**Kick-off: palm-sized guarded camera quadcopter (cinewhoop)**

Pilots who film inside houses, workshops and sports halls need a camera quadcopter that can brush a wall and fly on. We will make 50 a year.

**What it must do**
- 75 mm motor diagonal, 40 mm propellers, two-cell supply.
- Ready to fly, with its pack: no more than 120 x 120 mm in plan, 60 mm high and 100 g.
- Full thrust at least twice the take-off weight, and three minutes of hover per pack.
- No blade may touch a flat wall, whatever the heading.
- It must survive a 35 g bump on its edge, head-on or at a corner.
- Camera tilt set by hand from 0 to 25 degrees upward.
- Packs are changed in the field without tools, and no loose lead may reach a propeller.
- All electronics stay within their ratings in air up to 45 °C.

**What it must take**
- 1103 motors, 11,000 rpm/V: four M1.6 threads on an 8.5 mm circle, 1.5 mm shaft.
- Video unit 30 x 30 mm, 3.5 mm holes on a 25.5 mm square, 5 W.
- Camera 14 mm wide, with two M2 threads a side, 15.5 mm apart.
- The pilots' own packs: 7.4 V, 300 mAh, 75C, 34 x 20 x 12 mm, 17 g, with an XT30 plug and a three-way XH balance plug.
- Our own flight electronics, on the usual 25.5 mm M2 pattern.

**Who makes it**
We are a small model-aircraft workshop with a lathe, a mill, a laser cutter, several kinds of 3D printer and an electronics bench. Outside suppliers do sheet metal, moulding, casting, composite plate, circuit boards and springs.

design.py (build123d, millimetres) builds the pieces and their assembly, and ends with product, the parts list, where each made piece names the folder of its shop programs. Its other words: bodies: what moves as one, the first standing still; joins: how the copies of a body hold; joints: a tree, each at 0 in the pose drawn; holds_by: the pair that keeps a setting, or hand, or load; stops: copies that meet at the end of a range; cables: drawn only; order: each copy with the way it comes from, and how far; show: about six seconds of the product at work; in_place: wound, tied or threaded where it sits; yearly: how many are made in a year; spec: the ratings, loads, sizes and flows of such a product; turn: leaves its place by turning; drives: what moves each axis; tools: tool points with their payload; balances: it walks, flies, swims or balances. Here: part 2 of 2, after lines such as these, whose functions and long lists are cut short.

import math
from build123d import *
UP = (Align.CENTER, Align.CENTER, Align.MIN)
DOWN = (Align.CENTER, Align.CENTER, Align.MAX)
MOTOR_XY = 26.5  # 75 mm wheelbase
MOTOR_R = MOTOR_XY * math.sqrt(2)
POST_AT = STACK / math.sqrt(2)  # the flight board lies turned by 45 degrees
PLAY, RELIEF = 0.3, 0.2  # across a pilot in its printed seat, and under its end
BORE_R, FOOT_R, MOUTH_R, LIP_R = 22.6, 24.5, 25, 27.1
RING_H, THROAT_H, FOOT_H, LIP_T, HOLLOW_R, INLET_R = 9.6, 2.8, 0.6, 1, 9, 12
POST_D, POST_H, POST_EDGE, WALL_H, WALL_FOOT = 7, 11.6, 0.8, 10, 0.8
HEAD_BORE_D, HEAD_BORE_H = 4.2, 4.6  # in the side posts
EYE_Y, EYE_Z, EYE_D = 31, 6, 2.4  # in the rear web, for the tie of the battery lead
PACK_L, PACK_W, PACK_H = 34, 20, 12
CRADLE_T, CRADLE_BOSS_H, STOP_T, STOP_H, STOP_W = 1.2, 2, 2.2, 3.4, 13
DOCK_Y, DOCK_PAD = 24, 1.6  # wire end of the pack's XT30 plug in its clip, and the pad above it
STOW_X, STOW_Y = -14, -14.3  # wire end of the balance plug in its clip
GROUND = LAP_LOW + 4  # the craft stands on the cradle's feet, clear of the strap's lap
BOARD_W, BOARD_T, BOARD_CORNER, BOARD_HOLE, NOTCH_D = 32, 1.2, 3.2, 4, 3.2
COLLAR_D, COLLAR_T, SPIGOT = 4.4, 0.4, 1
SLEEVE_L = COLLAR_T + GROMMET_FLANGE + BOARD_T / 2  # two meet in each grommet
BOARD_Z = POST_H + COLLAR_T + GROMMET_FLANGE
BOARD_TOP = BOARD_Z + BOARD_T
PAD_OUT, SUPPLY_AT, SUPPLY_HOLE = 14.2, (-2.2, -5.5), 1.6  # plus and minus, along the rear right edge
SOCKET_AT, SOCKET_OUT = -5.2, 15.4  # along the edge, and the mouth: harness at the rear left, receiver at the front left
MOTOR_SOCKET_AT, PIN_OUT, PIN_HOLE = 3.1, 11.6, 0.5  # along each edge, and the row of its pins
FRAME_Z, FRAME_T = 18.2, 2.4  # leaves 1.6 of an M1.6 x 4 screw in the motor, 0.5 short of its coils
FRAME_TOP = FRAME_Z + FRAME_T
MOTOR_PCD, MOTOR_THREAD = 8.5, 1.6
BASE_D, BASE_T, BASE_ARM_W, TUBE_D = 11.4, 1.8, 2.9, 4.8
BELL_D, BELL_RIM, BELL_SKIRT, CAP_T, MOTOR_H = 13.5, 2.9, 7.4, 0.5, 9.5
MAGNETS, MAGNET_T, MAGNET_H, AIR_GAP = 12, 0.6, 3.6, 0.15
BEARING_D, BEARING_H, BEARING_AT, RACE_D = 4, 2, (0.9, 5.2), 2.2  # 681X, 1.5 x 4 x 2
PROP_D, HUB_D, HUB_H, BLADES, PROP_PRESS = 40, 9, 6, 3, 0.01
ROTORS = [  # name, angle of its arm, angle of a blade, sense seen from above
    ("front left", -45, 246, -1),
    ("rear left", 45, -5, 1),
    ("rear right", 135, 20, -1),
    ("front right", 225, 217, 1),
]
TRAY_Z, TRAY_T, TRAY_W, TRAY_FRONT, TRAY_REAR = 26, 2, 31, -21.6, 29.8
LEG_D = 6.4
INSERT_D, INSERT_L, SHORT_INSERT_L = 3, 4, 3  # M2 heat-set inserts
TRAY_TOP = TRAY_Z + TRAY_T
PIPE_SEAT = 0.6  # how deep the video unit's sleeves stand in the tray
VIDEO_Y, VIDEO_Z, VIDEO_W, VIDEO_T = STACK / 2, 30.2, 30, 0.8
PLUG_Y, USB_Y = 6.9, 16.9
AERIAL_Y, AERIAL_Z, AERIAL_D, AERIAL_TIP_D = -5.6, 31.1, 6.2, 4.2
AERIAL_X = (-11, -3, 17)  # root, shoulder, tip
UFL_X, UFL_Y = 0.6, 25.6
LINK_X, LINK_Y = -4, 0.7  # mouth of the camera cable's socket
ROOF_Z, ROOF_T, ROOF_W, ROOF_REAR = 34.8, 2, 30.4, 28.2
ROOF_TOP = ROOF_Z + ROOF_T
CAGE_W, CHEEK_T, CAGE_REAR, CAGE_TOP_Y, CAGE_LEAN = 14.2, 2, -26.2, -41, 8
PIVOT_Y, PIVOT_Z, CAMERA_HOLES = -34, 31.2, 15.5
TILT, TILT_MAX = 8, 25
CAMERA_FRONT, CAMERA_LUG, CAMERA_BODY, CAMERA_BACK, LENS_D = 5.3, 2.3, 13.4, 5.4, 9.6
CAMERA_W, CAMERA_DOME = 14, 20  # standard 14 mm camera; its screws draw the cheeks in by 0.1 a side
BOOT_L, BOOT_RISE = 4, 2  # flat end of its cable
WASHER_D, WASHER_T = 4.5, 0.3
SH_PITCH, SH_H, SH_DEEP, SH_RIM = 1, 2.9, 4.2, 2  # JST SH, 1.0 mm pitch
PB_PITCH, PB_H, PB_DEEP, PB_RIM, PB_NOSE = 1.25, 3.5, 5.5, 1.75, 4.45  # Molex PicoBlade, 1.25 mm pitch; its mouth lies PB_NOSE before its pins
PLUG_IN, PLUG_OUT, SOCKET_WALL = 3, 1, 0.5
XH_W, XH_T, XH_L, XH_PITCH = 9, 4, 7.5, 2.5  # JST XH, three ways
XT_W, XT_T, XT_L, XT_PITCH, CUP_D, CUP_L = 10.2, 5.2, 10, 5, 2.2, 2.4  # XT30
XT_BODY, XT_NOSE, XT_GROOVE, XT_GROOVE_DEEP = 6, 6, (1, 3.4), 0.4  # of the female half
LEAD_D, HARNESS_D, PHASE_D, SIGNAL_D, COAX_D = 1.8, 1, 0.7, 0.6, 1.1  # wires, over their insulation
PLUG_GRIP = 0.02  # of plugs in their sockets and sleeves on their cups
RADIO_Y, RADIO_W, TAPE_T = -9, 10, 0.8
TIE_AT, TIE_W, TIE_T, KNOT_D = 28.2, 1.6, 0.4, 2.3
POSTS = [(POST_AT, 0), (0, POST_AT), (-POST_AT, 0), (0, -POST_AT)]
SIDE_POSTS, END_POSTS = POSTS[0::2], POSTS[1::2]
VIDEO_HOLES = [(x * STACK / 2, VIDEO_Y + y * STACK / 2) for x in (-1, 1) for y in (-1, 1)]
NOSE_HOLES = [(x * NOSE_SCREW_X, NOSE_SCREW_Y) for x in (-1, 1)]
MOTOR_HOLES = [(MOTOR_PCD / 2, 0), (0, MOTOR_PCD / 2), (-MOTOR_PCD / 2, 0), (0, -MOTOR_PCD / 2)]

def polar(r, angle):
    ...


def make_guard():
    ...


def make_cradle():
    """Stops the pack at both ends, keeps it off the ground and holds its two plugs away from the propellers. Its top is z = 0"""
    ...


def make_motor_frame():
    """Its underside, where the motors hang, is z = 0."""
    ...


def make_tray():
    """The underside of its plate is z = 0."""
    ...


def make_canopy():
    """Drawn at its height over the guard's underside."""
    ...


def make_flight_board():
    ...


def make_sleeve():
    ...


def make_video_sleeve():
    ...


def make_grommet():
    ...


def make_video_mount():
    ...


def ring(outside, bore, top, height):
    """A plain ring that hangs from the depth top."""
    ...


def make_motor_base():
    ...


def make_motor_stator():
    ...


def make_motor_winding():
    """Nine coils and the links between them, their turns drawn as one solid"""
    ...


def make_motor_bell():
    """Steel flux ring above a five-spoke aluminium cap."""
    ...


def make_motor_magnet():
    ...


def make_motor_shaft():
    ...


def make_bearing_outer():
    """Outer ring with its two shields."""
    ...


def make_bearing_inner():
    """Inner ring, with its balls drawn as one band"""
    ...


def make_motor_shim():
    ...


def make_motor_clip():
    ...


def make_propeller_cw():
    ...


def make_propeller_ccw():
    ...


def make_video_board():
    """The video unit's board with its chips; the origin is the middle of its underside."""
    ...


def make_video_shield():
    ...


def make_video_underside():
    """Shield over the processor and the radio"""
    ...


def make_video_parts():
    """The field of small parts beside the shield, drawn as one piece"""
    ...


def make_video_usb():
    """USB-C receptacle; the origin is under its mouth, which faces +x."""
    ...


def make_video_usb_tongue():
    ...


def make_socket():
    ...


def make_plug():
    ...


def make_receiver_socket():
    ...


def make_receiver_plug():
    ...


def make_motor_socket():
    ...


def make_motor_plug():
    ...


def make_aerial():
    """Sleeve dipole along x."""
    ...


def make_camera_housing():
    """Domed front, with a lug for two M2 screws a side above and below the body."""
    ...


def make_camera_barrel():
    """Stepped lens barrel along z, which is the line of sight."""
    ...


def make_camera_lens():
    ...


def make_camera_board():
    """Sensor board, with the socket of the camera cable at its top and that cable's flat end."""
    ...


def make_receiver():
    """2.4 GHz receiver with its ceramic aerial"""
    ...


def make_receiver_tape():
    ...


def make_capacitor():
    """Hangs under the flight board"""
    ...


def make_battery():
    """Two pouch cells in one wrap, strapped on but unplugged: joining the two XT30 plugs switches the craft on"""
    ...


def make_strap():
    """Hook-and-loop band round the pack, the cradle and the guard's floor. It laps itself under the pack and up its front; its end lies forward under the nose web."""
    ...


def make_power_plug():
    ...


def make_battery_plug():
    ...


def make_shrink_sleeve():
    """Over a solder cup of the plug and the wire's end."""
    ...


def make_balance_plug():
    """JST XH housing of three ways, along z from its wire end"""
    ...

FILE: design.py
def make_aerial_plug():
    """U.FL plug on the video unit's socket; its cable leaves toward +x."""
    with BuildPart() as plug:
        Cylinder(1.3, 1.7, align=UP)
        with Locations((0, 0, 0.9)):
            Box(2.6, 1.6, 1.4, align=(Align.MIN, Align.CENTER, Align.CENTER))
        Cylinder(1 - PLUG_GRIP / 2, 0.9, align=UP, mode=Mode.SUBTRACT)
    return plug.part


def ribbon(rows):
    """A tie's loose end, lofted through rows of a point and a half width; it is twice TIE_T thick."""
    points = [Vector(p) for p, _ in rows]
    with BuildPart() as tail:
        for k, (p, half) in enumerate(rows):
            way = (points[min(k + 1, len(rows) - 1)] - points[max(k - 1, 0)]).normalized()
            across = Vector(half) - way * Vector(half).dot(way)
            with BuildSketch(Plane(p, x_dir=across, z_dir=way)):
                Ellipse(across.length, TIE_T)
        loft()
    return tail.part


def tie(loops, knot, tails):
    """A knotted strip. loops: for each turn a plane, and the outline there of what it holds; tails: its loose ends."""
    with BuildPart() as strip:
        rooms = []
        for plane, outline in loops:
            with BuildSketch(plane, mode=Mode.PRIVATE) as inside:
                Polygon(*outline, align=None)
            with BuildSketch(plane):
                Polygon(*outline, align=None)
                offset(amount=TIE_T)
            extrude(amount=TIE_W / 2, both=True)
            rooms.append(inside.sketch)
        with Locations(knot):
            Sphere(KNOT_D / 2)
        for rows in tails:
            add(ribbon([(knot, [0.5 * v for v in rows[0][1]]), *rows]))
        for room in rooms:
            extrude(room, amount=TIE_W / 2 + 0.4, both=True, mode=Mode.SUBTRACT)
    return strip.part


def make_arm_tie():
    """Holds a motor's spare wire on its arm, which runs along x; z = 0 is the frame's underside."""
    outline = [(-4.7, 0), (4.7, 0), (4.7, 3.8), (3, 5.4), (-2.6, 5.4), (-4.7, 3.2)]
    return tie([(Plane.YZ, outline)], (0, -1.6, 6.4), [
        [((3, -0.6, 6.4), (0, 1, 0)), ((6.2, 0.8, 5.2), (0, 1.9, 0))],
        [((0, -4.8, 5.2), (1, -0.4, 0)), ((0.4, -6.2, 2.4), (1.6, -0.6, 0)), ((0.6, -6.2, -0.4), (1.4, -0.6, 0))]])


def make_aerial_tie():
    """One turn round the canopy's left strut, one round the aerial and the camera cable; drawn at its place."""
    strut = Plane((11.9, AERIAL_Y, ROOF_Z), x_dir=(*polar(1, -15), 0), z_dir=(*polar(1, -105), 0))
    round_strut = [(-2.45, 0), (2.35, 0), (2.35, ROOF_T), (-2.45, ROOF_T)]
    sleeve = Plane((AERIAL_X[2] - 1, AERIAL_Y, AERIAL_Z), x_dir=(0, 1, 0), z_dir=(1, 0, 0))
    round_sleeve = [polar(AERIAL_TIP_D / 2 + 0.08, a) for a in range(135, 361, 30)] + [(3.1, 2.2), (2.6, 3.4), (0.8, 3.4)]
    return tie([(strut, round_strut), (sleeve, round_sleeve)], (15.8, -6.6, 35.4), [
        [((17.8, -10.6, 36.2), (1.1, 0.3, 0)), ((18.5, -15.3, 34.5), (1.4, 0.2, 0))],
        [((17.6, -3.2, 35.8), (0.8, -0.3, 0.3)), ((18, 0.3, 36.3), (1.4, 0, 0.6))]])


def make_harness_tie():
    """Round the tray's left leg, whose axis is z, and the harness beside it."""
    outline = [polar(LEG_D / 2 + 0.12, a) for a in range(75, 286, 30)] + [(6.2, -1.8), (7.4, 0), (7, 2.6), (5.4, 3.4)]
    return tie([(Plane.XY, outline)], (7.9, 1.6, 0), [
        [((8.4, 2.2, 2), (0.2, 0.8, 0)), ((8, 2.8, 4), (0.2, 0.9, 0))],
        [((9.6, 2.8, 0.6), (0, 0, 0.7)), ((11.4, 4.4, 0.8), (0, 0, 0.8))]])


def make_lead_tie():
    """Through the eye of the rear web and over the battery lead, which it keeps between the propellers and off its solder"""
    outline = [(-1, 0.85), (1, 0.85), (2.2, 3.6), (1.9, 5.3), (-1.9, 5.3), (-2.2, 3.6)]
    return tie([(Plane.XZ, outline)], (0, 0, 6.3), [[((0, 1.8 * s, 6.6), (0.8, 0, 0)), ((0, 3.4 * s, 7), (1, 0, 0))] for s in (-1, 1)])


def cap_screw(length):
    with BuildPart() as screw:
        Cylinder(1.9, 2, align=UP)
        fillet(screw.edges().group_by(Axis.Z)[-1], 0.5)
        Cylinder(1, length, align=DOWN)
        chamfer(screw.edges().group_by(Axis.Z)[0], 0.24)
        with BuildSketch(Plane.XY.offset(2)):
            RegularPolygon(0.75, 6, major_radius=False)
        extrude(amount=-1.1, mode=Mode.SUBTRACT)
    return screw.part


def make_stack_screw():
    return cap_screw(20)


def make_cradle_screw():
    return cap_screw(25)


def make_canopy_screw():
    return cap_screw(12)


def make_camera_screw():
    return cap_screw(8)


def make_motor_screw():
    with BuildPart() as screw:
        Cylinder(1.4, 0.8, align=UP)
        fillet(screw.edges().group_by(Axis.Z)[-1], 0.45)
        Cylinder(MOTOR_THREAD / 2, 4, align=DOWN)
        with BuildSketch(Plane.XY.offset(0.8)):
            Rectangle(1.6, 0.35)
            Rectangle(0.35, 1.6)
        extrude(amount=-0.6, mode=Mode.SUBTRACT)
    return screw.part


def make_washer():
    """Curved spring washer, pressed flat under its screw."""
    return ring(WASHER_D, 2.2, 0, WASHER_T)


def make_insert():
    return ring(INSERT_D, 2, 0, INSERT_L)


def make_short_insert():
    return ring(INSERT_D, 2, 0, SHORT_INSERT_L)


def at(x, y, z, turn=0):
    """A place at a height over the guard's underside."""
    return Location((x, y, GROUND + z), (0, 0, turn))


MOTORS = [at(*polar(MOTOR_R, arm), FRAME_Z, arm + 45) for _, arm, _, _ in ROTORS]
PROPS = [at(*polar(MOTOR_R, arm), FRAME_Z - MOTOR_H, blade) for _, arm, blade, _ in ROTORS]
BOARD = at(0, 0, BOARD_Z, 45)
SLEEVES = [(POST_H, 0, POSTS), (POST_H + 2 * SLEEVE_L, 180, POSTS), (0, 0, END_POSTS)]  # under and over the flight board, and on the cradle
VIDEO = at(0, VIDEO_Y, VIDEO_Z)
VIDEO_SOCKET = at(VIDEO_W / 2, PLUG_Y, VIDEO_Z + VIDEO_T)
VIDEO_USB = at(VIDEO_W / 2 + 0.2, USB_Y, VIDEO_Z + VIDEO_T)
BOARD_SOCKET = BOARD * Pos(SOCKET_OUT, SOCKET_AT, BOARD_T)
RADIO_SOCKET = BOARD * Rot(0, 0, -90) * Pos(SOCKET_OUT, SOCKET_AT, BOARD_T)
MOTOR_SOCKETS = [at(0, 0, BOARD_TOP, arm) * Pos(PIN_OUT + PB_NOSE, MOTOR_SOCKET_AT) for _, arm, _, _ in ROTORS]
RADIO = at(0, RADIO_Y, FRAME_TOP + TAPE_T, -90)
PACK_SEAT = at(0, 0, -CRADLE_T)
CAMERA = at(0, PIVOT_Y, PIVOT_Z) * Rot(-TILT, 0, 0)
LENS = CAMERA * Pos(0, -1, -CAMERA_HOLES / 2) * Rot(90, 0, 0)
CHEEKS = [CAMERA * Pos(s * (CAGE_W / 2 + CHEEK_T + WASHER_T), 0, z) * Rot(0, 90 * s, 0) for s in (1, -1) for z in (0, -CAMERA_HOLES)]
POWER_PLUG = Location(Plane((2, 80.5, GROUND + 6), x_dir=(0.8, -0.4, 0.44), z_dir=(0.58, 0.33, -0.75)))  # hangs on its lead
SHRINKS = [POWER_PLUG * Pos(s * XT_PITCH / 2, 0, 0) for s in (-1, 1)]
BATTERY_PLUG = PACK_SEAT * Location(Plane((0, DOCK_Y, -DOCK_PAD - XT_W / 2), x_dir=(0, 0, 1), z_dir=(0, 1, 0)))  # in its clip, unplugged
BALANCE_PLUG = PACK_SEAT * Location(Plane((STOW_X, STOW_Y, -XH_W / 2), x_dir=(0, 0, 1), z_dir=(1, 0, 0)))
AERIAL_PLUG = at(UFL_X, UFL_Y, VIDEO_Z + VIDEO_T, 170)

if __name__ == "__main__":
    grommet, sleeve, mount, insert, washer = make_grommet(), make_sleeve(), make_video_mount(), make_insert(), make_washer()
    base, stator, winding, bell, magnet = make_motor_base(), make_motor_stator(), make_motor_winding(), make_motor_bell(), make_motor_magnet()
    shaft, outer, inner, shim, clip = make_motor_shaft(), make_bearing_outer(), make_bearing_inner(), make_motor_shim(), make_motor_clip()
    stack_screw, canopy_screw, camera_screw, motor_screw = make_stack_screw(), make_canopy_screw(), make_camera_screw(), make_motor_screw()
    cw, ccw, socket, plug, shrink = make_propeller_cw(), make_propeller_ccw(), make_socket(), make_plug(), make_shrink_sleeve()
    arm_tie, video_sleeve, short_insert = make_arm_tie(), make_video_sleeve(), make_short_insert()
    motor_socket, motor_plug, cradle_screw = make_motor_socket(), make_motor_plug(), make_cradle_screw()
    assembly = Compound(children=[
        at(0, 0, 0) * make_guard(),  # Guard-1
        at(0, 0, FRAME_Z) * make_motor_frame(),  # Motor frame-1
        at(0, 0, TRAY_Z) * make_tray(),  # Tray-1
        at(0, 0, 0) * make_canopy(),  # Canopy-1
        at(0, 0, 0) * make_cradle(),  # Cradle-1
        BOARD * make_flight_board(),  # Flight board-1
        BOARD * make_capacitor(),  # Capacitor-1
        BOARD_SOCKET * socket,  # Harness socket-1
        RADIO_SOCKET * make_receiver_socket(),  # Receiver socket-1
        RADIO_SOCKET * make_receiver_plug(),  # Receiver plug-1
        *[place * motor_socket for place in MOTOR_SOCKETS],  # Motor socket
        *[place * motor_plug for place in MOTOR_SOCKETS],  # Motor plug
        *[at(x, y, POST_H + COLLAR_T) * grommet for x, y in POSTS],  # Grommet
        *[at(x, y, z) * Rot(turn, 0, 0) * sleeve for z, turn, posts in SLEEVES for x, y in posts],  # Sleeve
        *[at(x, y, FRAME_TOP + INSERT_L) * insert for x, y in POSTS],  # Insert
        *[at(x, y, TRAY_TOP - sunk) * short_insert for sunk, holes in ((PIPE_SEAT, VIDEO_HOLES), (0, NOSE_HOLES)) for x, y in holes],  # Short insert
        *[at(x, y, HEAD_BORE_H) * Rot(180, 0, 0) * stack_screw for x, y in SIDE_POSTS],  # Stack screw
        *[at(x, y, -CRADLE_BOSS_H) * Rot(180, 0, 0) * cradle_screw for x, y in END_POSTS],  # Cradle screw
        *[m * base for m in MOTORS],  # Motor base
        *[m * stator for m in MOTORS],  # Motor stator
        *[m * winding for m in MOTORS],  # Motor winding
        *[m * bell for m in MOTORS],  # Motor bell
        *[m * Rot(0, 0, k * 360 / MAGNETS) * magnet for m in MOTORS for k in range(MAGNETS)],  # Motor magnet
        *[m * shaft for m in MOTORS],  # Motor shaft
        *[m * Pos(0, 0, -z) * outer for m in MOTORS for z in BEARING_AT],  # Bearing outer ring
        *[m * Pos(0, 0, -z) * inner for m in MOTORS for z in BEARING_AT],  # Bearing inner ring
        *[m * shim for m in MOTORS],  # Motor shim
        *[m * clip for m in MOTORS],  # Motor clip
        *[m * Pos(x, y, FRAME_T) * motor_screw for m in MOTORS for x, y in MOTOR_HOLES],  # Motor screw
        *[p * cw for p in PROPS[0::2]],  # Propeller CW
        *[p * ccw for p in PROPS[1::2]],  # Propeller CCW
        at(0, RADIO_Y, FRAME_TOP) * make_receiver_tape(),  # Receiver tape-1
        RADIO * make_receiver(),  # Receiver-1
        VIDEO * make_video_board(),  # Video board-1
        VIDEO * make_video_shield(),  # Video shield-1
        VIDEO * make_video_underside(),  # Video lower shield-1
        VIDEO * make_video_parts(),  # Video small parts-1
        VIDEO_USB * make_video_usb(),  # Video USB shell-1
        VIDEO_USB * make_video_usb_tongue(),  # Video USB tongue-1
        VIDEO_SOCKET * socket,  # Video socket-1
        *[place * plug for place in (VIDEO_SOCKET, BOARD_SOCKET)],  # Harness plug
        *[at(x, y, TRAY_TOP) * mount for x, y in VIDEO_HOLES],  # Video mount
        *[at(x, y, ROOF_Z) * Rot(180, 0, 0) * video_sleeve for x, y in VIDEO_HOLES],  # Video sleeve
        at(0, AERIAL_Y, AERIAL_Z) * make_aerial(),  # Aerial-1
        *[at(x, y, ROOF_TOP) * canopy_screw for x, y in VIDEO_HOLES + NOSE_HOLES],  # Canopy screw
        CAMERA * make_camera_housing(),  # Camera housing-1
        CAMERA * make_camera_board(),  # Camera board-1
        LENS * make_camera_barrel(),  # Camera barrel-1
        LENS * make_camera_lens(),  # Camera lens-1
        *[place * washer for place in CHEEKS],  # Camera washer
        *[place * camera_screw for place in CHEEKS],  # Camera screw
        POWER_PLUG * make_power_plug(),  # Power plug-1
        SHRINKS[1] * shrink,  # Black sleeve-1
        SHRINKS[0] * shrink,  # Red sleeve-1
        PACK_SEAT * make_battery(),  # Battery-1
        BATTERY_PLUG * make_battery_plug(),  # Battery plug-1
        BALANCE_PLUG * make_balance_plug(),  # Balance plug-1
        AERIAL_PLUG * make_aerial_plug(),  # Aerial plug-1
        at(0, 0, 0) * make_strap(),  # Strap-1
        *[at(*polar(TIE_AT, arm), FRAME_Z, arm) * arm_tie for _, arm, _, _ in ROTORS],  # Arm tie
        at(0, 0, 0) * make_aerial_tie(),  # Aerial tie-1
        at(POST_AT, 0, FRAME_TOP + 1.6) * make_harness_tie(),  # Harness tie-1
        at(0, EYE_Y, EYE_Z) * make_lead_tie(),  # Lead tie-1
    ])

MOTOR = "brushless outrunner motor 1103, 11000 KV, 2S, 5 A, shaft 1.5"
VIDEO_UNIT = "digital video transmitter 30 x 30, 3.7 to 13.2 V, 5 W"
CAMERA_UNIT = "FPV camera 14 mm with lens and side mount"
PACK = "lithium polymer flight pack 2S 7.4 V 300 mAh 75C, XT30 and balance leads"


def bought(name, material, finish, grams, **more):
    return {"bought": name, "material": material, "finish": finish, "grams": grams, **more}


def thread(d, pitch, start, end, male=False):
    return {"male": male, "d": d, "pitch": pitch, "from": start, "to": end}


def copies(piece, count, first=1):
    return [f"{piece}-{k}" for k in range(first, first + count)]


def turning(n):
    """The turning parts of motor n."""
    return [f"Motor bell-{n}", f"Motor shaft-{n}", f"Motor shim-{n}", f"Motor clip-{n}", *copies("Bearing inner ring", 2, 2 * n - 1), *copies("Motor magnet", MAGNETS, MAGNETS * (n - 1) + 1)]


def standing(n):
    """The standing parts of motor n."""
    return [f"Motor base-{n}", f"Motor stator-{n}", f"Motor winding-{n}", *copies("Bearing outer ring", 2, 2 * n - 1)]


def terminal(place, point, way):
    """Where a wire leaves a part, and which way, from that part's own coordinates."""
    start, further = (place * Pos(p) for p in (Vector(point), Vector(point) + Vector(way)))
    return start.position, (further.position - start.position).normalized()


def loom(d, finishes, starts, route, ends, lay=0, place=at(0, 0, 0), carried_by="frame"):
    """Wires that run in one round bundle along a route, each from its start to its end; lay turns the bundle about the route."""
    middle = lambda terminals: sum((p for p, _ in terminals), Vector()) / len(terminals)
    spine = [middle(starts), *[(place * Pos(p)).position for p in route], middle(ends)]
    ways = [((b - a).normalized() + (c - b).normalized()).normalized() for a, b, c in zip(spine, spine[1:], spine[2:])]
    count, across, sides = len(finishes), Vector(0, 0, 1), []
    for way in ways:
        across = (across - way * across.dot(way)).normalized()
        sides.append((across, way.cross(across)))
    radius = d / 2 / math.sin(math.pi / count) if count > 1 else 0
    wires = []
    for k, (finish, start, end) in enumerate(zip(finishes, starts, ends)):
        u, v = polar(radius, lay + 360 * k / count)
        between = [["frame", list(p + a * u + b * v), list(way)] for p, way, (a, b) in zip(spine[1:], ways, sides)]
        wires.append({"d": d, "finish": finish, "through": [[carried_by, list(start[0]), list(start[1])], *between, ["frame", list(end[0]), list(-end[1])]]})
    return wires


def wire(d, finish, start, route, end):
    return loom(d, [finish], [start], route, [end])[0]


def motor_leads(arm, side, route):
    """Three phases from the windings, out between two arms of the base at the angle side, to their plug at the flight board."""
    along = at(0, 0, 0, arm)
    starts = [terminal(along * Pos(MOTOR_R, 0, FRAME_Z) * Rot(0, 0, side), (4, t, -2), (1, 0, 0.2)) for t in (-PHASE_D, 0, PHASE_D)]
    ends = [terminal(along, (PIN_OUT + PB_NOSE + PLUG_OUT, MOTOR_SOCKET_AT + (k - 1) * PB_PITCH, BOARD_TOP + PB_H / 2), (1, 0, 0)) for k in PHASE_ORDER]
    return loom(PHASE_D, [BLACK] * 3, starts, route, ends, PHASE_LAY, along)


# Wire routes, over the guard's underside
PHASE_ORDER, PHASE_LAY = (1, 0, 2), 65
MOTOR_ROUTES = [  # side that the leads leave by, points along and across the arm
    (180, [(30.1, 2.1, 16.5), (29.2, 6.6, 17.7), (30.3, 7.7, 21.1), (31.4, 4.8, 23.4), (30.4, 0.8, 22.9), (27.5, -1.1, 22.2), (23.6, -0.7, 22.5),
        (19.6, 1.9, 24.6), (19.4, 6.2, 25.3), (23.3, 9.3, 23.9), (26.6, 6.6, 21.9), (25.2, 2.3, 22), (22.4, 0.6, 21.9), (19.6, 1.2, 18.9)]),
    (-90, [(36.3, -7.9, 17), (34.8, -8.9, 19.2), (33.6, -7.5, 22), (34.7, -4.2, 25), (33.2, 0.5, 25.8), (28.2, 1.7, 22), (27, 1.6, 21.6), (22.4, 0.4, 21.9),
        (19.6, 1.2, 18.9)]),
    (-90, [(37.5, -7.6, 17.6), (36.9, -8.7, 20.3), (35.4, -6.9, 23.1), (32.3, -2.8, 23.5), (28.2, -0.4, 22.7), (22.4, 0.4, 21.9), (19.6, 1.2, 18.9)]),
    (-90, [(38, -7.4, 17.6), (38.2, -8.2, 20.4), (37.2, -6.6, 23.6), (35.1, -5.7, 24.8), (31.6, -5, 24.8), (29, -2.2, 22.7), (27, -0.8, 22.3),
        (22.4, 0.4, 21.9), (19.6, 1.2, 18.9)]),
]
HARNESS_ROUTES = [  # from the video unit, through the tie on the left leg, to the flight board
    [(21.1, 4.9, 33.3), (23.2, 4.3, 32.3), (24.2, 3.2, 30.4), (22.5, -0.1, 23.2), (23.5, 0.8, 19.6), (24.6, 5.2, 17.1), (23.1, 7.4, 16), (20.3, 8, 15.5)],
    [(19, 5.7, 32), (21.8, 5.7, 29.5), (22.8, 4.5, 26.6), (23.4, 1.5, 22.2), (25.3, 1.6, 18.3), (26.8, 5.7, 15.7), (24.2, 9.7, 15.3), (19.9, 9.9, 15.4)],
    [(21.8, 6.5, 34.3), (24.1, 5.3, 33.7), (25.3, 3.2, 31.5), (21.6, -1.2, 23.2), (22.9, 0.2, 18.4), (25.1, 3.6, 16.5), (24.7, 9.4, 16.9), (20.8, 11.3, 16.7)],
    [(19.8, 7.8, 32.5), (22.9, 7.2, 30.6), (24.2, 4.6, 27.3), (24.1, 2.3, 23.3), (24.6, 2.6, 20.7), (25.1, 4.8, 18.8), (24, 10.9, 17.9), (19.8, 12.4, 17.4)],
    [(19.3, 8.7, 32), (23.3, 8.5, 29.5), (25.3, 5.7, 26.6), (24.5, 0, 22.3), (24.6, 0, 18.5), (26, 4.5, 15.3), (24.3, 10, 14.2), (19.3, 12.3, 14.5)],
    [(20.8, 9.7, 33.2), (23.5, 8.8, 32), (25.6, 5.3, 27.5), (24.3, 0.7, 24.9), (23.3, -1.4, 22), (22.8, -0.9, 18.2), (23.6, 3.5, 15.3), (23.9, 10.6, 13.1), (18.9, 13.7, 15)],
]
LINK_ORDER, LINK_LAY = (0, 1, 3, 5, 4, 2), 270
LINK_ROUTE = [(0.6, -17.8, 31.6), (6, -13.1, 30), (12, -13.7, 29.4), (18.1, -13.7, 29.3), (22.8, -9.6, 30.4), (21.6, -4.5, 32.6), (15.9, -3.6, 33.4),
    (8.1, -2.9, 33.3), (2.1, -0.7, 32.9)]
COAX_ROUTE = [(-15.4, -4.4, 31.8), (-20.6, -1.1, 32.2), (-22, 5.9, 30.9), (-21.5, 19.1, 31.3), (-17.5, 27.9, 31.7), (-11.6, 29.4, 32), (-6.3, 27.5, 32.1)]
RADIO_ROUTE = [(10.2, -10.2, 21.9), (12.2, -13.6, 19.4), (10.6, -16, 16.6)]
POWER_ROUTES = [
    [(-10.6, 17, 15.2), (-7.6, 22.8, 13.6), (-0.9, 31, 10.1), (-1.1, 39, 12), (-7.1, 61.5, 14), (-6.6, 74.8, 13.5), (-5.2, 78, 11.7)],
    [(-8.3, 17.9, 15.6), (-4.8, 23.6, 13.4), (0.9, 30.7, 10.2), (1, 39, 12), (-5.3, 61.5, 14.7), (-3.2, 73.2, 14.7), (-1, 76.3, 13.4)],
]
PACK_ROUTES = [[(-22.6, 7, z), (-16.4, 12.5, z), (-6.6, 12.6, z), (-0.6, 17.6, z)] for z in (-10.4, -5.8)]  # round the pack's corner and inside the fence
BALANCE_ROUTES = [[(-20.4, -10.8, z)] for z in (-9.4, -7.4, -5.4)]
RED, BLACK, WHITE, YELLOW = "#c8202c rubber", "black rubber", "#f1e4dc rubber", "#e9ad1c rubber"
HARNESS_COLOURS = [RED, BLACK, WHITE, "#a9a59f rubber", "#a5553f rubber", YELLOW]
HARNESS_PINS = [(PLUG_OUT, (k - 2.5) * SH_PITCH, SH_H / 2) for k in range(6)]
RADIO_PINS, RADIO_LAY = [(k - 1.5) * SH_PITCH for k in (2, 3, 1, 0)], 45
LINK_PINS = [(k - 2.5) * 0.7 for k in range(6)]
WIRING = [
    *[phase for (_, arm, _, _), leads in zip(ROTORS, MOTOR_ROUTES) for phase in motor_leads(arm, *leads)],
    *[wire(HARNESS_D, finish, terminal(VIDEO_SOCKET, pin, (1, 0, 0)), route, terminal(BOARD_SOCKET, pin, (1, 0, 0))) for finish, pin, route in zip(HARNESS_COLOURS, HARNESS_PINS, HARNESS_ROUTES)],
    # The camera's link has many finer cores, drawn as six
    *loom(SIGNAL_D, [BLACK] * 6, [terminal(CAMERA, (LINK_PINS[k], CAMERA_BACK + 2 + BOOT_L, 0.6 + BOOT_RISE), (0, 1, 0.1)) for k in LINK_ORDER], LINK_ROUTE,
          [terminal(at(LINK_X, LINK_Y, VIDEO_Z + VIDEO_T), (0, LINK_PINS[k], 0.9), (1, 0, 0)) for k in LINK_ORDER], LINK_LAY, carried_by="camera"),
    wire(COAX_D, BLACK, terminal(at(AERIAL_X[0], AERIAL_Y, AERIAL_Z), (0, 0, 0), (-1, 0, 0)), COAX_ROUTE, terminal(AERIAL_PLUG, (2.6, 0, 0.9), (1, 0, 0))),
    *loom(SIGNAL_D, (RED, BLACK, WHITE, YELLOW), [terminal(RADIO, (t, RADIO_W / 2, 0.5), (0, 1, 0)) for t in RADIO_PINS], RADIO_ROUTE,
          [terminal(RADIO_SOCKET, (PLUG_OUT, t, SH_H / 2), (1, 0, 0)) for t in RADIO_PINS], RADIO_LAY),
    *[wire(LEAD_D, finish, terminal(BOARD, (-t, PAD_OUT, BOARD_T + 0.9), (0.2, 1, 0.1)), route, terminal(place, (0, 0, -CUP_L), (0, 0, -1)))
      for finish, t, place, route in zip((RED, BLACK), SUPPLY_AT, SHRINKS, POWER_ROUTES)],
    *[wire(LEAD_D, finish, terminal(at(-PACK_L / 2, 1.5, route[0][2]), (0, 0, 0), (-1, 0, 0)), route, terminal(BATTERY_PLUG, (s * XT_PITCH / 2, 0, -CUP_L), (0, 0, -1)))
      for finish, s, route in zip((RED, BLACK), (-1, 1), PACK_ROUTES)],
    *[wire(PHASE_D, finish, terminal(at(-PACK_L / 2, -7, route[0][2] - 0.8), (0, 0, 0), (-1, 0, 0)), route, terminal(BALANCE_PLUG, (XH_PITCH * k, 0, 0), (0, 0, -1)))
      for finish, k, route in zip((RED, WHITE, BLACK), (-1, 0, 1), BALANCE_ROUTES)],
]

PROPELLERS = ["Propeller CW-1", "Propeller CCW-1", "Propeller CW-2", "Propeller CCW-2"]
VIDEO_PARTS = ["Video board-1", "Video shield-1", "Video lower shield-1", "Video small parts-1", "Video USB shell-1", "Video USB tongue-1", "Video socket-1"]
CAMERA_PARTS = ["Camera housing-1", "Camera board-1", "Camera barrel-1", "Camera lens-1"]
BOARD_SOCKETS = ["Harness socket-1", "Receiver socket-1", *copies("Motor socket", 4)]
ABOVE, BELOW = [0, 0, 1], [0, 0, -1]

product = {
    "name": "Printed 75 mm pusher cinewhoop",
    "yearly": 50,
    "pieces": {
        "Guard": {"folder": "guard", "material": "PETG", "finish": "#f5303c plastic"},
        "Motor frame": {"folder": "motor_frame", "material": "ASA", "finish": "#262221 plastic"},  # stays firm to 95 C under the warm motors
        "Tray": {"folder": "tray", "material": "PETG", "finish": "#cdb9b6 translucent plastic"},
        "Canopy": {"folder": "canopy", "material": "PETG", "finish": "#f5303c plastic"},
        "Cradle": {"folder": "cradle", "material": "PETG", "finish": "#262221 plastic"},
        "Flight board": {"folder": "flight_board", "material": "FR4", "finish": "black plastic"},
        "Sleeve": {"folder": "sleeve", "material": "brass C360", "finish": "brass"},
        "Video sleeve": {"folder": "video_sleeve", "material": "brass C360", "finish": "brass"},
        "Capacitor": bought("polymer electrolytic capacitor 100 uF 16 V, 5 x 5.8", "aluminium", "aluminium", 0.3),
        "Harness socket": bought("JST SH socket SM06B-SRSS, 6 ways", "PA6", "white plastic", 0.1),
        "Harness plug": bought("JST SH plug SHR-06V, 6 ways", "PA6", "#2b2b2b plastic", 0.05),
        "Receiver socket": bought("JST SH socket SM04B-SRSS, 4 ways", "PA6", "#2b2b2b plastic", 0.08),
        "Receiver plug": bought("JST SH plug SHR-04V, 4 ways", "PA6", "#2b2b2b plastic", 0.04),
        "Motor socket": bought("1.25 mm motor socket 53048-0310, 3 ways", "PA6", "#2b2b2b plastic", 0.1),
        "Motor plug": bought("1.25 mm motor plug 51021-0300, 3 ways", "PA6", "#2b2b2b plastic", 0.05),
        "Grommet": bought("flight board grommet for a 4 mm hole, bore 3", "silicone", "#c8202c rubber", 0.06),
        "Video mount": bought("video unit damping grommet for a 3.5 mm hole, bore 2.8", "silicone", "black rubber", 0.09),
        "Insert": {"bought": "INSERT M2x4"},
        "Short insert": {"bought": "INSERT M2x3"},
        # Stack, cradle, canopy and motor screws are drawn up only snug, so that the prints don't creep; each has a nylon locking patch, which is not drawn
        "Stack screw": {"bought": "ISO4762 M2x20", "finish": "blackened steel"},
        "Cradle screw": {"bought": "ISO4762 M2x25", "finish": "blackened steel"},
        "Canopy screw": {"bought": "ISO4762 M2x12", "finish": "blackened steel"},
        "Motor screw": bought("cross-recessed wafer head screw M1.6x4", "steel", "blackened steel", 0.08, threads=[thread(MOTOR_THREAD, 0.35, [0, 0, 0], [0, 0, -4], True)]),
        "Camera screw": {"bought": "ISO4762 M2x8", "finish": "blackened steel"},
        "Camera washer": bought("DIN137A M2 curved spring washer", "spring steel", "blackened steel", 0.03),
        "Motor base": bought(MOTOR, "aluminium 7075", "black anodised", 0.33, threads=[thread(MOTOR_THREAD, 0.35, [x, y, 0], [x, y, -BASE_T]) for x, y in MOTOR_HOLES]),
        "Motor stator": bought(MOTOR, "silicon steel", "#6b6a2c paint", 0.7),
        "Motor winding": bought(MOTOR, "copper", "copper", 0.6),
        "Motor bell": bought(MOTOR, "aluminium and steel", "#2a2125 paint", 0.8),
        "Motor magnet": bought(MOTOR, "neodymium", "nickel", 0.04),
        "Motor shaft": bought(MOTOR, "stainless steel 420", "steel", 0.2),
        "Bearing outer ring": bought(MOTOR, "bearing steel", "steel", 0.06),
        "Bearing inner ring": bought(MOTOR, "bearing steel", "steel", 0.04),
        "Motor shim": bought(MOTOR, "brass", "brass", 0.006),
        "Motor clip": bought(MOTOR, "spring steel", "blackened steel", 0.01),
        "Propeller CW": bought("three-blade propeller 40 mm, bore 1.5, clockwise", "PC", "#c82440 translucent plastic", 0.45),
        "Propeller CCW": bought("three-blade propeller 40 mm, bore 1.5, anticlockwise", "PC", "#c82440 translucent plastic", 0.45),
        "Receiver": bought("2.4 GHz ELRS receiver 10 x 10, 5 V 0.3 W", "FR4", "#1d3f2a plastic", 0.45),
        "Receiver tape": bought("double-sided foam tape 10 x 10", "foam", "grey plastic", 0.04),
        "Video board": bought(VIDEO_UNIT, "FR4", "#2a2020 plastic", 2.7),
        "Video shield": bought(VIDEO_UNIT, "nickel silver", "nickel", 0.5),
        "Video lower shield": bought(VIDEO_UNIT, "nickel silver", "nickel", 1.1),
        "Video small parts": bought(VIDEO_UNIT, "ceramic", "#b39572 plastic", 0.2),
        "Video USB shell": bought(VIDEO_UNIT, "stainless steel 304", "stainless steel", 0.35),

        "Video USB tongue": bought(VIDEO_UNIT, "PA6", "black plastic", 0.15),
        "Video socket": bought(VIDEO_UNIT, "PA6", "#2b2b2b plastic", 0.1),
        "Aerial": bought("5.8 GHz sleeve dipole aerial with U.FL lead", "TPE", "#262626 plastic", 0.7),
        "Camera housing": bought(CAMERA_UNIT, "PC", "#2e2c2b plastic", 1.7, threads=[thread(2, 0.4, [s * CAMERA_W / 2, 0, z], [s * 0.5, 0, z]) for s in (1, -1) for z in (0, -CAMERA_HOLES)]),
        "Camera board": bought(CAMERA_UNIT, "FR4", "#3a3230 plastic", 0.5),
        "Camera barrel": bought(CAMERA_UNIT, "aluminium", "black anodised", 0.7),
        "Camera lens": bought(CAMERA_UNIT, "glass", "#1a1a22 glass", 0.04),
        "Power plug": bought("XT30 male plug, 15 A, 30 A peak", "PA6", "#2b2a29 plastic", 0.8),
        "Black sleeve": bought("heat-shrink sleeve 3 x 7, black", "PE", "#262626 plastic", 0.03),
        "Red sleeve": bought("heat-shrink sleeve 3 x 7, red", "PE", "#c8202c plastic", 0.03),
        "Battery": bought(PACK, "lithium polymer", "#232326 plastic", 17),
        "Battery plug": bought("XT30 female plug, 15 A, 30 A peak", "PA6", "#e0b020 plastic", 0.8),
        "Balance plug": bought("JST XH plug, 3 ways", "PA6", "white plastic", 0.25),
        "Aerial plug": bought("U.FL plug", "brass", "gold", 0.06),
        "Arm tie": bought("plastic tying strip, 60 long", "PP", "#f3e6e0 plastic", 0.04, flexible=True),
        "Aerial tie": bought("plastic tying strip, 60 long, on the aerial", "PP", "#f3e6e0 plastic", 0.04, flexible=True),
        "Harness tie": bought("plastic tying strip, 60 long, on the harness", "PP", "#f3e6e0 plastic", 0.04, flexible=True),
        "Lead tie": bought("plastic tying strip, 60 long, on the battery lead", "PP", "#f3e6e0 plastic", 0.04, flexible=True),
        "Strap": bought("hook-and-loop battery strap 10 x 120", "fabric", "black fabric", 0.6),
    },
    "bodies": {
        "frame": [],
        **{f"{name} rotor": turning(n) + [PROPELLERS[n - 1]] for n, (name, *_) in enumerate(ROTORS, 1)},
        "camera": CAMERA_PARTS + copies("Camera screw", 4) + copies("Camera washer", 4),
    },
    "joins": [
        *[[prop, f"Motor shaft-{n}", "press"] for n, prop in enumerate(PROPELLERS, 1)],  # thrust seats each hub against its bell
        *[[insert, "Tray-1", "press"] for insert in copies("Insert", 4) + copies("Short insert", 6)],  # knurled and melted in, drawn plain
        *[[tie, "Motor frame-1", "tie"] for tie in copies("Arm tie", 4)],
        ["Aerial tie-1", "Canopy-1", "tie"], ["Aerial tie-1", "Aerial-1", "tie"], ["Harness tie-1", "Tray-1", "tie"], ["Lead tie-1", "Guard-1", "tie"],
        *[[part, "Flight board-1", "solder"] for part in ["Capacitor-1", *BOARD_SOCKETS]],
        # The small plugs are held by friction ribs, and pulled by hand
        ["Harness plug-1", "Video socket-1", "press"], ["Harness plug-2", "Harness socket-1", "press"], ["Receiver plug-1", "Receiver socket-1", "press"],
        *[[plug, socket, "press"] for plug, socket in zip(copies("Motor plug", 4), copies("Motor socket", 4))],
        ["Battery plug-1", "Cradle-1", "snap"], ["Balance plug-1", "Cradle-1", "snap"],
        ["Aerial plug-1", "Video board-1", "press"],  # a U.FL plug snaps on
        ["Black sleeve-1", "Power plug-1", "press"], ["Red sleeve-1", "Power plug-1", "press"],  # shrunk on by heat
        ["Receiver tape-1", "Motor frame-1", "glue"], ["Receiver-1", "Receiver tape-1", "glue"],  # the tape's own adhesive
        ["Camera board-1", "Camera housing-1", "glue"], ["Camera barrel-1", "Camera housing-1", "glue"], ["Camera lens-1", "Camera barrel-1", "glue"],  # the camera comes assembled
        ["Strap-1", "Guard-1", "tie"], ["Strap-1", "Battery-1", "tie"],  # it closes on itself by hook and loop, and opens for each change of pack
    ],
    "joints": [
        *[{"name": name, "type": "hinge", "on": "frame", "moves": f"{name} rotor", "at": [*polar(MOTOR_R, arm), GROUND + FRAME_Z], "axis": ABOVE} for name, arm, _, _ in ROTORS],
        {"name": "camera tilt", "type": "hinge", "on": "frame", "moves": "camera", "at": [0, PIVOT_Y, GROUND + PIVOT_Z], "axis": [-1, 0, 0], "range": [-TILT, TILT_MAX - TILT], "holds_by": ["Camera housing-1", "Canopy-1"]},  # the cheeks are drawn unbent, 0.1 off the camera that they clamp
    ],
    "stops": [{"joint": "camera tilt", "at": end, "between": ["Camera screw-2", "Canopy-1"]} for end in (-TILT, TILT_MAX - TILT)],
    "drives": [{"joint": name, "by": [f"Motor stator-{n}", f"Motor bell-{n}"], "rated": 0.002, "peak": 0.0035, "speed": 360000} for n, (name, *_) in enumerate(ROTORS, 1)],
    "tools": [{"on": "Camera lens-1", "at": list(LENS.position), "payload_kg": 0}],  # it carries nothing but its own camera
    "balances": True,
    # Pack, 6.0 to 8.4 V, 19 A peak: XT30 plug (the only hard cut-off), 20 AWG lead, 20 A fuse on the flight board, 0.5 milliohm shunt in its return.
    #   For flight the craft's lead lies in the fork, turns down outside the rear waist and ends on the pack's plug in its clip: 8 of slack, all on the centre line and behind the rings.
    #   A flight pack has no protection board: the processor reads volts and amperes and warns the pilot, and the pack is charged off the craft by its balance plug.
    #   Each motor, 4.5 A for seconds and 1.7 A in a hover: its own three half bridges of N-channel transistors, each with a bootstrap gate driver on this rail, by three leads and the plug that the motor is sold with.
    #   It has no encoder and no brake; the idle phase gives the angle.
    #   Video unit, 0.8 A at most, behind its own 1.25 A fuse: the six-wire harness (supply, ground, serial pair, signal ground, control). It feeds the camera by the micro-coaxial link and the aerial by the coaxial one.
    # 5 V, 0.5 A, step-down converter on the flight board: a 3.3 V regulator for the four motor controllers, and through a diode the logic rail.
    # Logic rail, 4.7 V, 0.15 A, from that diode or from a second one on the USB-C socket, so that USB never reaches pack, bridges or video unit:
    #   the receiver, by four wires and a plug, and a 3.3 V regulator for processor, gyro and current amplifier. The radio's arming switch, loss of the link or a blocked motor stops all four motors.
    #   A TVS array under the USB-C socket clamps its two data lines.
    "cables": WIRING,
    "order": [
        {"put": ["Guard-1"]},
        {"put": ["Strap-1"], "in_place": "threaded"},  # over the floor and down both slots while that room is open; its ends take the cradle, and close last round the pack
        {"group": "flight board", "steps": [
            {"put": ["Flight board-1"]},
            {"put": ["Capacitor-1"], "from": BELOW, "travel": 10},
            {"put": BOARD_SOCKETS, "from": ABOVE, "travel": 10},
            {"put": copies("Grommet", 4), "from": ABOVE, "travel": 8},
            {"put": copies("Sleeve", 4), "from": BELOW, "travel": 8},
            {"put": copies("Sleeve", 4, 5), "from": ABOVE, "travel": 8},
            {"put": ["Harness plug-2"], "from": [1, 1, 0], "travel": 8}]},
        {"put": ["@flight board"], "from": ABOVE, "travel": 15},  # its battery lead is soldered on beforehand
        {"group": "drive", "steps": [
            {"put": ["Motor frame-1"]},
            *[{"put": standing(n) + turning(n), "from": BELOW, "travel": 15} for n in (1, 2, 3, 4)],
            {"put": copies("Motor screw", 16), "from": ABOVE, "travel": 8},
            {"put": ["Receiver tape-1"], "from": ABOVE, "travel": 8},
            {"put": ["Receiver-1"], "from": ABOVE, "travel": 8}]},
        {"put": ["@drive"], "from": ABOVE, "travel": 25},
        *[{"put": [plug], "from": [*polar(1, arm), 0], "travel": 5} for plug, (_, arm, _, _) in zip(copies("Motor plug", 4), ROTORS)],
        {"put": ["Receiver plug-1"], "from": [1, -1, 0], "travel": 5},
        {"group": "tray", "steps": [{"put": ["Tray-1"]}, {"put": copies("Insert", 4), "from": BELOW, "travel": 8}, {"put": copies("Short insert", 6), "from": ABOVE, "travel": 8}]},
        {"put": ["@tray"], "from": ABOVE, "travel": 15},
        {"put": copies("Stack screw", 2), "from": BELOW, "travel": 30},
        {"put": copies("Sleeve", 2, 9), "from": BELOW, "travel": 8},
        {"put": ["Cradle-1"], "from": BELOW, "travel": 8},
        {"put": copies("Cradle screw", 2), "from": BELOW, "travel": 40},
        {"put": copies("Arm tie", 4), "in_place": "tied"},
        {"group": "video unit", "steps": [
            {"put": VIDEO_PARTS},
            {"put": copies("Video mount", 4), "from": ABOVE, "travel": 10},
            {"put": copies("Video sleeve", 4), "from": ABOVE, "travel": 10},
            {"put": ["Aerial plug-1"], "from": ABOVE, "travel": 6},
            {"put": ["Harness plug-1"], "from": [1, 0, 0], "travel": 8}]},
        {"put": ["@video unit"], "from": ABOVE, "travel": 12},
        {"put": ["Aerial-1"], "from": ABOVE, "travel": 12},
        {"group": "canopy", "steps": [
            {"put": ["Canopy-1"]},
            {"put": CAMERA_PARTS, "from": BELOW, "travel": 25},
            *[{"put": copies(piece, 2, first), "from": [side, 0, 0], "travel": 8} for first, side in ((1, 1), (3, -1)) for piece in ("Camera washer", "Camera screw")]]},
        {"put": ["@canopy"], "from": ABOVE, "travel": 30},
        {"put": copies("Canopy screw", 6), "from": ABOVE, "travel": 15},
        {"put": ["Aerial tie-1", "Harness tie-1"], "in_place": "tied"},
        {"put": ["Power plug-1"], "from": [0, 1, 0], "travel": 10},  # soldered to the lead, on which it hangs
        {"put": ["Black sleeve-1", "Red sleeve-1"], "from": list(-POWER_PLUG.z_axis.direction), "travel": 10},
        {"put": ["Lead tie-1"], "in_place": "tied"},
        *[{"put": [prop], "from": BELOW, "travel": 25, "turn": {"at": list(place.position), "axis": ABOVE, "angle": (arm - blade) % (360 / BLADES)}}  # two blades straddle the cradle's corner
          for prop, place, (_, arm, blade, _) in zip(PROPELLERS, PROPS, ROTORS)],
        {"put": ["Battery-1"], "from": BELOW, "travel": 20},
        {"put": ["Battery plug-1", "Balance plug-1"], "from": BELOW, "travel": 20},  # they come on the pack's own leads
    ],
    "show": [
        {"move": {"camera tilt": TILT_MAX - TILT}, "seconds": 1},
        {"move": {name: 700 * sense for name, _, _, sense in ROTORS}, "seconds": 1.5},
        {"move": {name: 3650 * sense for name, _, _, sense in ROTORS}, "seconds": 3, "steady": True},
        {"move": {"camera tilt": 0}, "seconds": 0.8},
    ],
    "spec": {
        "grams": 85,
        "volts": 7.4,
        "loads": [  # full thrust on each propeller, and a bump of 35 g: on a ring aslant and head-on, and of the pack on its stop
            *[{"on": prop, "newtons": 0.55, "way": ABOVE} for prop in PROPELLERS],
            {"on": "Guard-1", "newtons": 30, "way": [*polar(1, 135), 0], "at": [*polar(MOTOR_R + LIP_R, -45), GROUND + RING_H - LIP_T / 2]},
            {"on": "Guard-1", "newtons": 30, "way": [0, 1, 0], "at": [MOTOR_XY, -MOTOR_XY - LIP_R, GROUND + RING_H - LIP_T / 2]},
            {"on": "Cradle-1", "newtons": 6, "way": [1, 0, 0], "at": [PACK_L / 2 + PLAY, 0, GROUND - CRADLE_T - STOP_H / 2]},
            {"on": "Cradle-1", "newtons": 20, "way": [0, -1, 0], "at": [XT_T / 2, DOCK_Y + sum(XT_GROOVE) / 2, BATTERY_PLUG.position.Z]},  # a hand mates the XT30 plugs
        ],
    },
}
